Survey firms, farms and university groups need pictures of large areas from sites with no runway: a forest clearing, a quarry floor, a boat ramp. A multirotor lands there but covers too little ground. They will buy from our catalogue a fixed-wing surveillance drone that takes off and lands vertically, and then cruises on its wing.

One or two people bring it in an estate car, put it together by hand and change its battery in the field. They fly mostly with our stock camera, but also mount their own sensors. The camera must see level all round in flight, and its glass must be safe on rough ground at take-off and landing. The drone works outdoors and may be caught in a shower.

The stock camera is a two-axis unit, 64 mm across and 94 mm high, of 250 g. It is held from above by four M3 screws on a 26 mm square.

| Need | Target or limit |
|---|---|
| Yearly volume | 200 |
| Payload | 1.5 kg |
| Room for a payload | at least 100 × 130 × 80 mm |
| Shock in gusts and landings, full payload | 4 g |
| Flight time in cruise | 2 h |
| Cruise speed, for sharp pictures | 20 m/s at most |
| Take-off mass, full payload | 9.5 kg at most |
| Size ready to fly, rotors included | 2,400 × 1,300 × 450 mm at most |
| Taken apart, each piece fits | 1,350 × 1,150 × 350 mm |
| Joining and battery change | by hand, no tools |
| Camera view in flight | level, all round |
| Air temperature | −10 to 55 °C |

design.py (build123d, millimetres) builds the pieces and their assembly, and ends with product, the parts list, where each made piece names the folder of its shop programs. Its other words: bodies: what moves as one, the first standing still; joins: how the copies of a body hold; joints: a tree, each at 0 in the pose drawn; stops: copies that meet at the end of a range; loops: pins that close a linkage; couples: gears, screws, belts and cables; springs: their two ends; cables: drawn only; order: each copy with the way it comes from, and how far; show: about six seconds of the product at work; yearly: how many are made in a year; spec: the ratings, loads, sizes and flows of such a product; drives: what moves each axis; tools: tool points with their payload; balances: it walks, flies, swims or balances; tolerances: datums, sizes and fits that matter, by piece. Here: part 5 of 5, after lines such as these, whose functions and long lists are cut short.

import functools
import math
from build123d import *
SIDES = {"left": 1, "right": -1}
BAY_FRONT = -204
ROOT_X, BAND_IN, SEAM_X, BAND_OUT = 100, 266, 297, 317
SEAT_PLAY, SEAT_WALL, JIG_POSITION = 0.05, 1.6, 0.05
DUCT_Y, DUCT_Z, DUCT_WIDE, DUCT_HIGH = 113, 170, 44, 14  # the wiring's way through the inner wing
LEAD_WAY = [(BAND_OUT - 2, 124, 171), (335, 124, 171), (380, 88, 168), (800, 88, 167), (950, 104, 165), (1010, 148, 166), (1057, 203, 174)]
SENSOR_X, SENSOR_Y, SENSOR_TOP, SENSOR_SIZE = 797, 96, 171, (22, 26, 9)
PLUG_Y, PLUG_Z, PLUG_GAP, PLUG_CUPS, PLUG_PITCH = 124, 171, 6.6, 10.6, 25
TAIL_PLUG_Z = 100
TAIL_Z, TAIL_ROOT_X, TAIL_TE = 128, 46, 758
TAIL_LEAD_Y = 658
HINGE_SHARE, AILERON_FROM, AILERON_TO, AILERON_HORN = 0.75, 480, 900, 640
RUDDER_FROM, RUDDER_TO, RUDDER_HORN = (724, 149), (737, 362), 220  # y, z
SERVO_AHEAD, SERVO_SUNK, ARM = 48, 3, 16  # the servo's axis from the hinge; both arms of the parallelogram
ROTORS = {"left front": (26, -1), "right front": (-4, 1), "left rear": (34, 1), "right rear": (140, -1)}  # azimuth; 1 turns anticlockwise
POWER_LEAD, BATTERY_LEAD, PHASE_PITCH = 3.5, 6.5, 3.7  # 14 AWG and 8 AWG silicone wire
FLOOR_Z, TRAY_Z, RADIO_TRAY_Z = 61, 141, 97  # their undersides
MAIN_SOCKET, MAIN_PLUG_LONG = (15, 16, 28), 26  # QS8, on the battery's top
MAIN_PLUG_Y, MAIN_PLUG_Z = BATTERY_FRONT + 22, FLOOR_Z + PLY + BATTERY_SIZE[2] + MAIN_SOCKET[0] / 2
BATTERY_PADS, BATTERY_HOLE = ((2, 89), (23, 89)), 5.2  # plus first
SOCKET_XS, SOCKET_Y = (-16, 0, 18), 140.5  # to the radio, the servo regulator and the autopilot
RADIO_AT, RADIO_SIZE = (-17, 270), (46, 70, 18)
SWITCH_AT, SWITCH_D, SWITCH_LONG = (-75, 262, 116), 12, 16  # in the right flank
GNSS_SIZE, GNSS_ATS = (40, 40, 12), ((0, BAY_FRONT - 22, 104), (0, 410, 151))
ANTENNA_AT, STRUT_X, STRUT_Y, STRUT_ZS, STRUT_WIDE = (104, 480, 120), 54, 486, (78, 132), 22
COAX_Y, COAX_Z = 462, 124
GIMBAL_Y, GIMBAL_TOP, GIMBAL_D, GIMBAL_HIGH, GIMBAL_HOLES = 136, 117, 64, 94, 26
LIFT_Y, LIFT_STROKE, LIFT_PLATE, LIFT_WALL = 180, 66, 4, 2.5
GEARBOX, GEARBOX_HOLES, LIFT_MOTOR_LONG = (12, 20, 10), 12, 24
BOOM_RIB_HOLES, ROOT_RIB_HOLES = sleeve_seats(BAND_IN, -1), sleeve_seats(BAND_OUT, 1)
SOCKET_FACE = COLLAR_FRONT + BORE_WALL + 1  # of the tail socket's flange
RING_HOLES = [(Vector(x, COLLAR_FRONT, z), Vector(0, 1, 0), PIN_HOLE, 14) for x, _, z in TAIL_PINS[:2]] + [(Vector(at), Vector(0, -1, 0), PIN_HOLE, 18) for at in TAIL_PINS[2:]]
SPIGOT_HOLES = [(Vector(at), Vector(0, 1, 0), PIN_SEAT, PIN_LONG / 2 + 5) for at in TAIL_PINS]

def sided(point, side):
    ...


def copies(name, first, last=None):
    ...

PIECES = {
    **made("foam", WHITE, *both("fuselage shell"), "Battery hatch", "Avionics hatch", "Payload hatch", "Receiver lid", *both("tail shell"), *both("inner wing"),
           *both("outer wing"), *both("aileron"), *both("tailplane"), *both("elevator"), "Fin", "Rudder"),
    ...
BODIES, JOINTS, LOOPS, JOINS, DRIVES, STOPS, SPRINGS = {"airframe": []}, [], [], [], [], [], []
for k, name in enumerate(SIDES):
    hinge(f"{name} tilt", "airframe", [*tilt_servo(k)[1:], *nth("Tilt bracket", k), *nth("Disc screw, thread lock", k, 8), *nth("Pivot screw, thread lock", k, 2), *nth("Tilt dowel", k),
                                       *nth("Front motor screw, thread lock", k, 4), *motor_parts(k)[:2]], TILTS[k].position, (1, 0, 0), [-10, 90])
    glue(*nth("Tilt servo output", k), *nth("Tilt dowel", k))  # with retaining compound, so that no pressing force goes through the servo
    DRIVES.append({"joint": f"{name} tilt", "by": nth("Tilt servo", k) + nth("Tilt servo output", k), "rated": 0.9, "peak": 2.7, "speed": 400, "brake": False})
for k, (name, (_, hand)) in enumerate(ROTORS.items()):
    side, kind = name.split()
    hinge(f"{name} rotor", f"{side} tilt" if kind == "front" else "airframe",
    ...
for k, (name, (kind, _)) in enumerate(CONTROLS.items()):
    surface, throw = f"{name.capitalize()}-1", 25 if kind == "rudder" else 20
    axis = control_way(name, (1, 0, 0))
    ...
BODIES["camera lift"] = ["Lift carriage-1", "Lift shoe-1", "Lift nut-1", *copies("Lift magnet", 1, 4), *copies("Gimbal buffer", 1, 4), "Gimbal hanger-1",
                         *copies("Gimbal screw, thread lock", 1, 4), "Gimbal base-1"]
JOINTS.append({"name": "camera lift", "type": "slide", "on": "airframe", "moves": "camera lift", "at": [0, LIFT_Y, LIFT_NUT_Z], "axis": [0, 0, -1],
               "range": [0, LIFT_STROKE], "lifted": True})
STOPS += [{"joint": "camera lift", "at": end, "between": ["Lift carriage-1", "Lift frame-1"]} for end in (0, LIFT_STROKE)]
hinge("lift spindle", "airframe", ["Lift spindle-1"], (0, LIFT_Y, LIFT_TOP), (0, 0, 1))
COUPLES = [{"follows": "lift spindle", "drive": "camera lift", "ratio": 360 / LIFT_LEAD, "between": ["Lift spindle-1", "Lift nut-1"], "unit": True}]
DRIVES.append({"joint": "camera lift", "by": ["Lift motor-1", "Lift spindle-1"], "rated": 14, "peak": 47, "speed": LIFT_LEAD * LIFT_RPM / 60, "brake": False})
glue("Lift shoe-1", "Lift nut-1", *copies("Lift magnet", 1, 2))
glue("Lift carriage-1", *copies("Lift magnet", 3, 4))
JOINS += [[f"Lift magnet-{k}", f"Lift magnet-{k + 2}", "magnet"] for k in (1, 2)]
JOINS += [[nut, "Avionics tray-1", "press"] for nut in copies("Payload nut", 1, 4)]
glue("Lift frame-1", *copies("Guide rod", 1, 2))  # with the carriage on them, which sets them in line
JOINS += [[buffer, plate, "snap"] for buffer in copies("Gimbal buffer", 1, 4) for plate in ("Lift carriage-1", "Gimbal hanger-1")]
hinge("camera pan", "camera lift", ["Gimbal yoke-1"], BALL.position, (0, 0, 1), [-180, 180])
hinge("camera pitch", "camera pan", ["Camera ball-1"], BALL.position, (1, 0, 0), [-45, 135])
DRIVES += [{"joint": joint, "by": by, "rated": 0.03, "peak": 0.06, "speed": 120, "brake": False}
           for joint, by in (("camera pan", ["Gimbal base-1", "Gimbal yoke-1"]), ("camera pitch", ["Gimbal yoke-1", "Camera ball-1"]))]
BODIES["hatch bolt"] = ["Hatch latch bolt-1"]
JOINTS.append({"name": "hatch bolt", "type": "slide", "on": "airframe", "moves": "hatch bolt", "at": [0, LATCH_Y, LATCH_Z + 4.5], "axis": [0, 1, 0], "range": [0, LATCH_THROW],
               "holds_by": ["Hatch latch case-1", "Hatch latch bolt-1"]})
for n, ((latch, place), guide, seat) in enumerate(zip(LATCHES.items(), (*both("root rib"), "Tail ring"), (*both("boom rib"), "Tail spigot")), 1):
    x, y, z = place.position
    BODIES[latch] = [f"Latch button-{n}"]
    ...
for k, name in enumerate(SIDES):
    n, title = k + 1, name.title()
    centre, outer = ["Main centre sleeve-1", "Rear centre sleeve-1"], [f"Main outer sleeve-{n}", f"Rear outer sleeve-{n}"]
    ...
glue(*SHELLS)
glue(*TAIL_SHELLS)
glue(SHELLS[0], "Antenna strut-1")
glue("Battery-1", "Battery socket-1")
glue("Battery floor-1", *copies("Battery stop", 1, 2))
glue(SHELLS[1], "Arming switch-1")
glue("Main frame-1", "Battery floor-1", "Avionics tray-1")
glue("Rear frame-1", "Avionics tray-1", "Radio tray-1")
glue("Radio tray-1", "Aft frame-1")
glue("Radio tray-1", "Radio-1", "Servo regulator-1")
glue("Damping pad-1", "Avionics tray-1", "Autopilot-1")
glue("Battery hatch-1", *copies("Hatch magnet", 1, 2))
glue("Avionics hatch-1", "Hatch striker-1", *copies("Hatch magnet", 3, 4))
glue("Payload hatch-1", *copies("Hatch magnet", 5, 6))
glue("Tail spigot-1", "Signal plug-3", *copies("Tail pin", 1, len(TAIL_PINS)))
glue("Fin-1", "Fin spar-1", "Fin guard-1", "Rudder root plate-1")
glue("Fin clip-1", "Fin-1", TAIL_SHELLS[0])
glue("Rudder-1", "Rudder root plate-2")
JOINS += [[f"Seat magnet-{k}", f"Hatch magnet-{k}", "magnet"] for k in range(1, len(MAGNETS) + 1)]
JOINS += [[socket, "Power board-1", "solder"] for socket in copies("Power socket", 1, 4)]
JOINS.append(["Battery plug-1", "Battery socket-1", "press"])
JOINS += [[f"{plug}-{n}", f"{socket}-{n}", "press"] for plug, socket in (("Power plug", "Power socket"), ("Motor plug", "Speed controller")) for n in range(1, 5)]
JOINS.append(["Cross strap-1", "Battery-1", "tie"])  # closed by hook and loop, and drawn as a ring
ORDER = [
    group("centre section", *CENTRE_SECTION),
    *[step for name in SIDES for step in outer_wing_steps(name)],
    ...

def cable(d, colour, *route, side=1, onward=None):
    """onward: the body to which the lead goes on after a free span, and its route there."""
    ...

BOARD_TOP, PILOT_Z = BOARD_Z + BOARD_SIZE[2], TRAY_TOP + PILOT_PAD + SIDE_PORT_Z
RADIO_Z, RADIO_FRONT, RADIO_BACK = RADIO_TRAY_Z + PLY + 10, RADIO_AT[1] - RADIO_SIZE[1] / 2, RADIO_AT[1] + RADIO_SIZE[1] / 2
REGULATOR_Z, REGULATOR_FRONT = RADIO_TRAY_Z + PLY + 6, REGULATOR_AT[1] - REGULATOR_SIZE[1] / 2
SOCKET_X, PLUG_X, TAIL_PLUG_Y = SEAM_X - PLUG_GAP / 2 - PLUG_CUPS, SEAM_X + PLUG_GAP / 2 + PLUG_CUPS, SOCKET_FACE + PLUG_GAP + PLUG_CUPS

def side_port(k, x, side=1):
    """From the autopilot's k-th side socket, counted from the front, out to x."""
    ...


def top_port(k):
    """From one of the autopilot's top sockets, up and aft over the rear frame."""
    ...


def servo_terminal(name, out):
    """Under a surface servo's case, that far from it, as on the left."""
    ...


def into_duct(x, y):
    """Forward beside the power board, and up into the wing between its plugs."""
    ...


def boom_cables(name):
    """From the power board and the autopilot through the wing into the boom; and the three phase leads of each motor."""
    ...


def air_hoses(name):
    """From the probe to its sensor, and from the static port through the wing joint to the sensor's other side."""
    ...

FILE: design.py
def side_cables(name):
    lead = functools.partial(cable, side=SIDES[name])
    pair = lambda d, *route: [lead(d, colour, *(Vector(point) + (0, apart, 0) for point in route)) for colour, apart in (("red", 1), ("black", -1))]
    wing_way = lambda sunk: [(x + 6 * (x < BAND_OUT), y, z - sunk) for x, y, z in LEAD_WAY[:3]]
    groove_y = LEAD_WAY[2][1]
    return [
        lead(4, "grey", *side_port(1, 52.5), *into_duct(52.5, DUCT_Y + 3), (200, PLUG_Y, PLUG_Z), (SOCKET_X, PLUG_Y, PLUG_Z)),
        lead(2, "orange", (PLUG_X, PLUG_Y + 2.8, PLUG_Z - 1.4), *wing_way(3.8), (AILERON_HORN - 39, groove_y, 164), servo_terminal("left aileron", 7.5), servo_terminal("left aileron", 0)),
        *pair(1.5, (PLUG_X, PLUG_Y, PLUG_Z + 1.4), *wing_way(0), (SENSOR_X - SENSOR_SIZE[0] / 2, groove_y, 167)),
        *pair(1.2, (PLUG_X, PLUG_Y, PLUG_Z - 1.4), *wing_way(1.5), (SENSOR_X - 70, groove_y, 165.6), (SENSOR_X - 40, groove_y, 160.5), (SENSOR_X + 18, groove_y + 1.5, 160.5),
              (SENSOR_X + 45, groove_y + 4.5, 166.5), *LEAD_WAY[4:-1], Vector(LEAD_WAY[-1]) + (Vector(LEAD_WAY[-2]) - Vector(LEAD_WAY[-1])).normalized() * 3),
        lead(2, "orange", (2.8, TAIL_PLUG_Y, TAIL_PLUG_Z), (2.8, 545, TAIL_PLUG_Z), (8, 630, 118), (8, TAIL_LEAD_Y, TAIL_Z - SERVO_SUNK), servo_terminal("left elevator", 0)),
    ]


def body_cables():
    (ax, ay, az), (_, nose_y, nose_z), (_, deck_y, deck_z) = ANTENNA_AT, *GNSS_ATS
    (to_radio, to_regulator, to_pilot), (port_x, port_y, _) = SOCKET_XS, side_port(3, 50)[0]
    plug_back, pad_z = MAIN_PLUG_Y + MAIN_PLUG_LONG, BOARD_TOP + BATTERY_LEAD / 2
    off_board = lambda x, to, z: [(x, SOCKET_Y, BOARD_TOP + 7), (x, SOCKET_Y, 168), (to, 147, 168), (to, 147, z)]  # up from its socket, and down behind the board
    aft = lambda x: [(x, 198, 147), (x, 211, 152), (x, 226, 152)]  # over the tray, beside the autopilot, and through the rear frame
    # The battery's leads lie flat on the board, and their bared ends turn down into its holes; they bow aside to let the battery out
    leads = [cable(BATTERY_LEAD, colour, (x, y + BATTERY_HOLE / 2, pad_z), (x, 40, pad_z), (pin + 38, -20, pad_z - 12), (pin + 38, -60, MAIN_PLUG_Z), (pin, plug_back + 22, MAIN_PLUG_Z),
                   (pin, plug_back, MAIN_PLUG_Z)) for colour, pin, (x, y) in zip(("red", "black"), (-7, 7), BATTERY_PADS)]
    return leads + [
        cable(2, "grey", *off_board(to_pilot, 29.5, 148.5), (42, 163, 148.5), (42, side_port(2, 42)[1][1], 148.5), side_port(2, 33)[1], side_port(2, 33)[0]),
        cable(2, "red", *off_board(to_radio, -30, 147), *aft(-30), (-30, 226, RADIO_Z), (-30, RADIO_FRONT, RADIO_Z)),
        cable(2, "red", *off_board(to_regulator, 13, 147), (30, 162, 147), *aft(30), (36, 268, REGULATOR_Z), (36, REGULATOR_FRONT, REGULATOR_Z)),
        *[cable(3, "orange", *top_port(k), (x, 238, 150), (x, 270, REGULATOR_Z), (x, REGULATOR_FRONT, REGULATOR_Z)) for k, x in ((1, 20), (2, 28))],
        cable(2, "grey", *top_port(-2), (-18, 226, RADIO_Z), (-18, RADIO_FRONT, RADIO_Z)),
        cable(3, "grey", (RADIO_AT[0] + RADIO_SIZE[0] / 2, 243, RADIO_Z), (26, 243, RADIO_Z), (26, 243, 80), (26, 212, 80),
              onward=("camera lift", [(26, LIFT_Y - 4, GIMBAL_TOP + 10), (26, GIMBAL_Y, GIMBAL_TOP + 10), (0, GIMBAL_Y, GIMBAL_TOP + 10), (0, GIMBAL_Y, GIMBAL_TOP)])),
        *[cable(1.2, colour, (port_x, port_y + k, PILOT_Z), (34.5 + k, port_y + k, PILOT_Z), (34.5 + k, port_y + k, 133 - k), (34.5 + k, 156 - k, 133 - k), (GEARBOX[0] / 2, 156 - k, 133 - k))
          for colour, k in (("red", -1.3), ("black", 0), ("white", 1.3))],  # to the camera lift
        cable(2, "grey", Vector(SWITCH_AT) + (SWITCH_LONG, 0, 0), (-48, *SWITCH_AT[1:]), (-34, 228, PILOT_Z + 2), (-34, port_y, PILOT_Z), side_port(3, 34, -1)[0]),
        cable(2.5, "grey", (-12, nose_y + GNSS_SIZE[1] / 2, nose_z + 6), (-12, BAY_FRONT + 7, nose_z + 6), (-49, BAY_FRONT + 10, nose_z + 6), (-52, -150, nose_z + 6), (-52, -20, nose_z + 15),
              (-27, 44, 157), (-27, 66, 157), (-41, 78, 160), (-55, 100, 147), (-52, 160, 146), (-42, side_port(2, 42)[1][1], 148), side_port(2, 31, -1)[1], side_port(2, 31, -1)[0]),
        cable(2.5, "grey", *top_port(-1), (-9, 262, 138), (0, 372, 136), (0, 384, deck_z + 4), (0, deck_y - GNSS_SIZE[1] / 2, deck_z + 4)),
        cable(3.5, "grey", *top_port(0), (4, 262, 134), (-4, 390, 120), (0, 440, TAIL_PLUG_Z), (0, SOCKET_FACE - PLUG_CUPS, TAIL_PLUG_Z)),
        cable(2, "orange", (0, TAIL_PLUG_Y, TAIL_PLUG_Z), (0, 545, TAIL_PLUG_Z), (-3, TAIL_LEAD_Y + 2, 114), (-3, TAIL_LEAD_Y + 2, RUDDER_HORN - 36), sided(servo_terminal("rudder", 0), -1)),
        cable(2.5, "black", (-10, RADIO_BACK, RADIO_Z), (-10, 318, RADIO_Z), (8, 350, COAX_Z), (18, 435, COAX_Z), (18, COAX_Y, COAX_Z), (72, COAX_Y, COAX_Z), (84, ay - 6, az + 17),
              (ax, ay, az + 17), (ax, ay, az + 7)),
    ]


# Rails
#   21.6 V (25.2 charged): 65 A in hover, 120 A at the motors' rated torques, 200 A at their peaks. The battery and its QS8 (both 150 A lasting, 300 A peak),
#     two 8 AWG leads and the power board's shunts carry that; like every lift rail it has no fuse, and the battery's protection trips on a short only.
#     Its 648 Wh give 2 h of cruise (520 Wh), three minutes of hover (70 Wh) and 9% in reserve.
#   5 V 3 A: the power board, behind a 2 A fuse, to the autopilot, and from it to the receivers, airspeed sensors and tip lights.
#   12 V 2 A: the power board, behind a 2 A fuse, to the radio, and by its video lead to the gimbal.
#   6 V 10 A: the servo regulator, behind a 2 A fuse on the power board, by two leads of 3 A each to the autopilot's servo rail.
#     It feeds the five surface servos and the camera lift, 3.9 A with all stalled.
#   6 V 7 A, two: each front speed controller's own supply, by a 22 AWG pair within its boom, for that boom's tilt servo, 4.2 A stalled.
#     The leads from the autopilot to the controllers and tilt servos carry signal and ground only, so no two 6 V supplies meet.
# Drives and sensors
#   Each rotor motor (55 or 45 A peak): three 14 AWG leads and an MR60 to a 60 A controller on its boom; from there a 14 AWG pair
#     to an XT60 on the power board, and a signal lead to the autopilot.
#   Tilt servos: that pair, and a signal lead from the autopilot through wing and boom. Aileron servos, airspeed sensors (I2C) and tip lights: the wing loom and its D-sub.
#   Elevator and rudder servos: the tail loom and its D-sub. Every servo reads its own potentiometer.
#   Gimbal motors and encoders: its own driver, commanded over the radio's video lead. Camera lift: its own driver and encoder, on a servo lead.
#   Receivers, radio and arming switch: a lead each to the autopilot.
#   The compass is read from the rear receiver only, as the front one lies near the battery's leads.
#   Stop: the arming switch or the radio stops all motor outputs; pulling the battery plug cuts every rail.
#     In hover the autopilot also stops all rotors as the aircraft tips over, and each speed controller cuts off a blocked motor.
# Looms and the leads of servos and sensors have several cores each, and are drawn as one, without their small keyed plugs
CABLES = body_cables() + [lead for name in SIDES for lead in side_cables(name) + boom_cables(name) + air_hoses(name)]


def jig_holes(holes, side=1):
    """The reamed holes that make any wing or tail fit any airframe."""
    return {"features": [{"at": [round(v, 2) for v in sided(at + along * 4 + (0, 0, d / 2), side)], "size": "H7", "position": JIG_POSITION} for at, along, d, _ in holes]}


TOLERANCES = {"Tail ring": jig_holes(RING_HOLES), "Tail spigot": jig_holes(SPIGOT_HOLES),
              **{f"{name.title()} {rib} rib": jig_holes(holes, side) for name, side in SIDES.items() for rib, holes in (("boom", BOOM_RIB_HOLES), ("root", ROOT_RIB_HOLES))}}


def flight(turns, tilt, rear, **more):
    return {**{f"{name} rotor": 360 * (turns if "front" in name else rear) for name in ROTORS}, **{f"{name} tilt": tilt for name in SIDES},
            **{name.replace("_", " "): value for name, value in more.items()}}

product = {
    "name": "Tilt-rotor fixed-wing VTOL surveillance drone",
    "yearly": 200,
    "pieces": PIECES,
    "bodies": BODIES,
    "joins": JOINS,
    "joints": JOINTS,
    "loops": LOOPS,
    "couples": COUPLES,
    "stops": STOPS,
    "springs": SPRINGS,
    "drives": DRIVES,
    "tools": [{"on": "Avionics tray-1", "at": [0, GIMBAL_Y, TRAY_Z], "payload_kg": 1.5}],  # the middle of the payload mount; the camera with its lift counts toward it
    "balances": True,
    "cables": CABLES,
    "order": ORDER,
    "tolerances": TOLERANCES,
    "show": [
        {"move": flight(3, 0, 3, camera_lift=LIFT_STROKE, camera_pitch=90), "seconds": 1.2, "steady": True},
        {"move": flight(6, 45, 6, left_elevator=15, right_elevator=-15), "seconds": 1.2, "steady": True},
        {"move": flight(9, 90, 7, left_elevator=-15, right_elevator=15, camera_pan=120), "seconds": 1.2, "steady": True},
        {"move": flight(12, 90, 7, left_aileron=20, right_aileron=20, rudder=25, left_elevator=0, right_elevator=0, camera_pan=-120, camera_pitch=45), "seconds": 1.2, "steady": True},
        {"move": flight(15, 90, 7, left_aileron=-20, right_aileron=-20, rudder=-25), "seconds": 1, "steady": True},
        {"move": flight(18, 0, 10, left_aileron=0, right_aileron=0, rudder=0, camera_lift=0, camera_pan=0, camera_pitch=0), "seconds": 1.2, "steady": True},
    ],
    # 8.5 kg at take-off, less the 1.5 kg payload, plus the 250 g gimbal that is drawn; the watts are an estimate of the mean in cruise
    "spec": {"size": [2130, 1078, 391], "grams": 7250, "volts": 21.6, "watts": 260, "run_hours": 2, "use": "outdoor", "celsius": [-10, 55],
             "loads": [{"on": nut, "newtons": 15, "way": [0, 0, -1]} for nut in copies("Payload nut", 1, 4)]},  # the full payload at 4 g
}
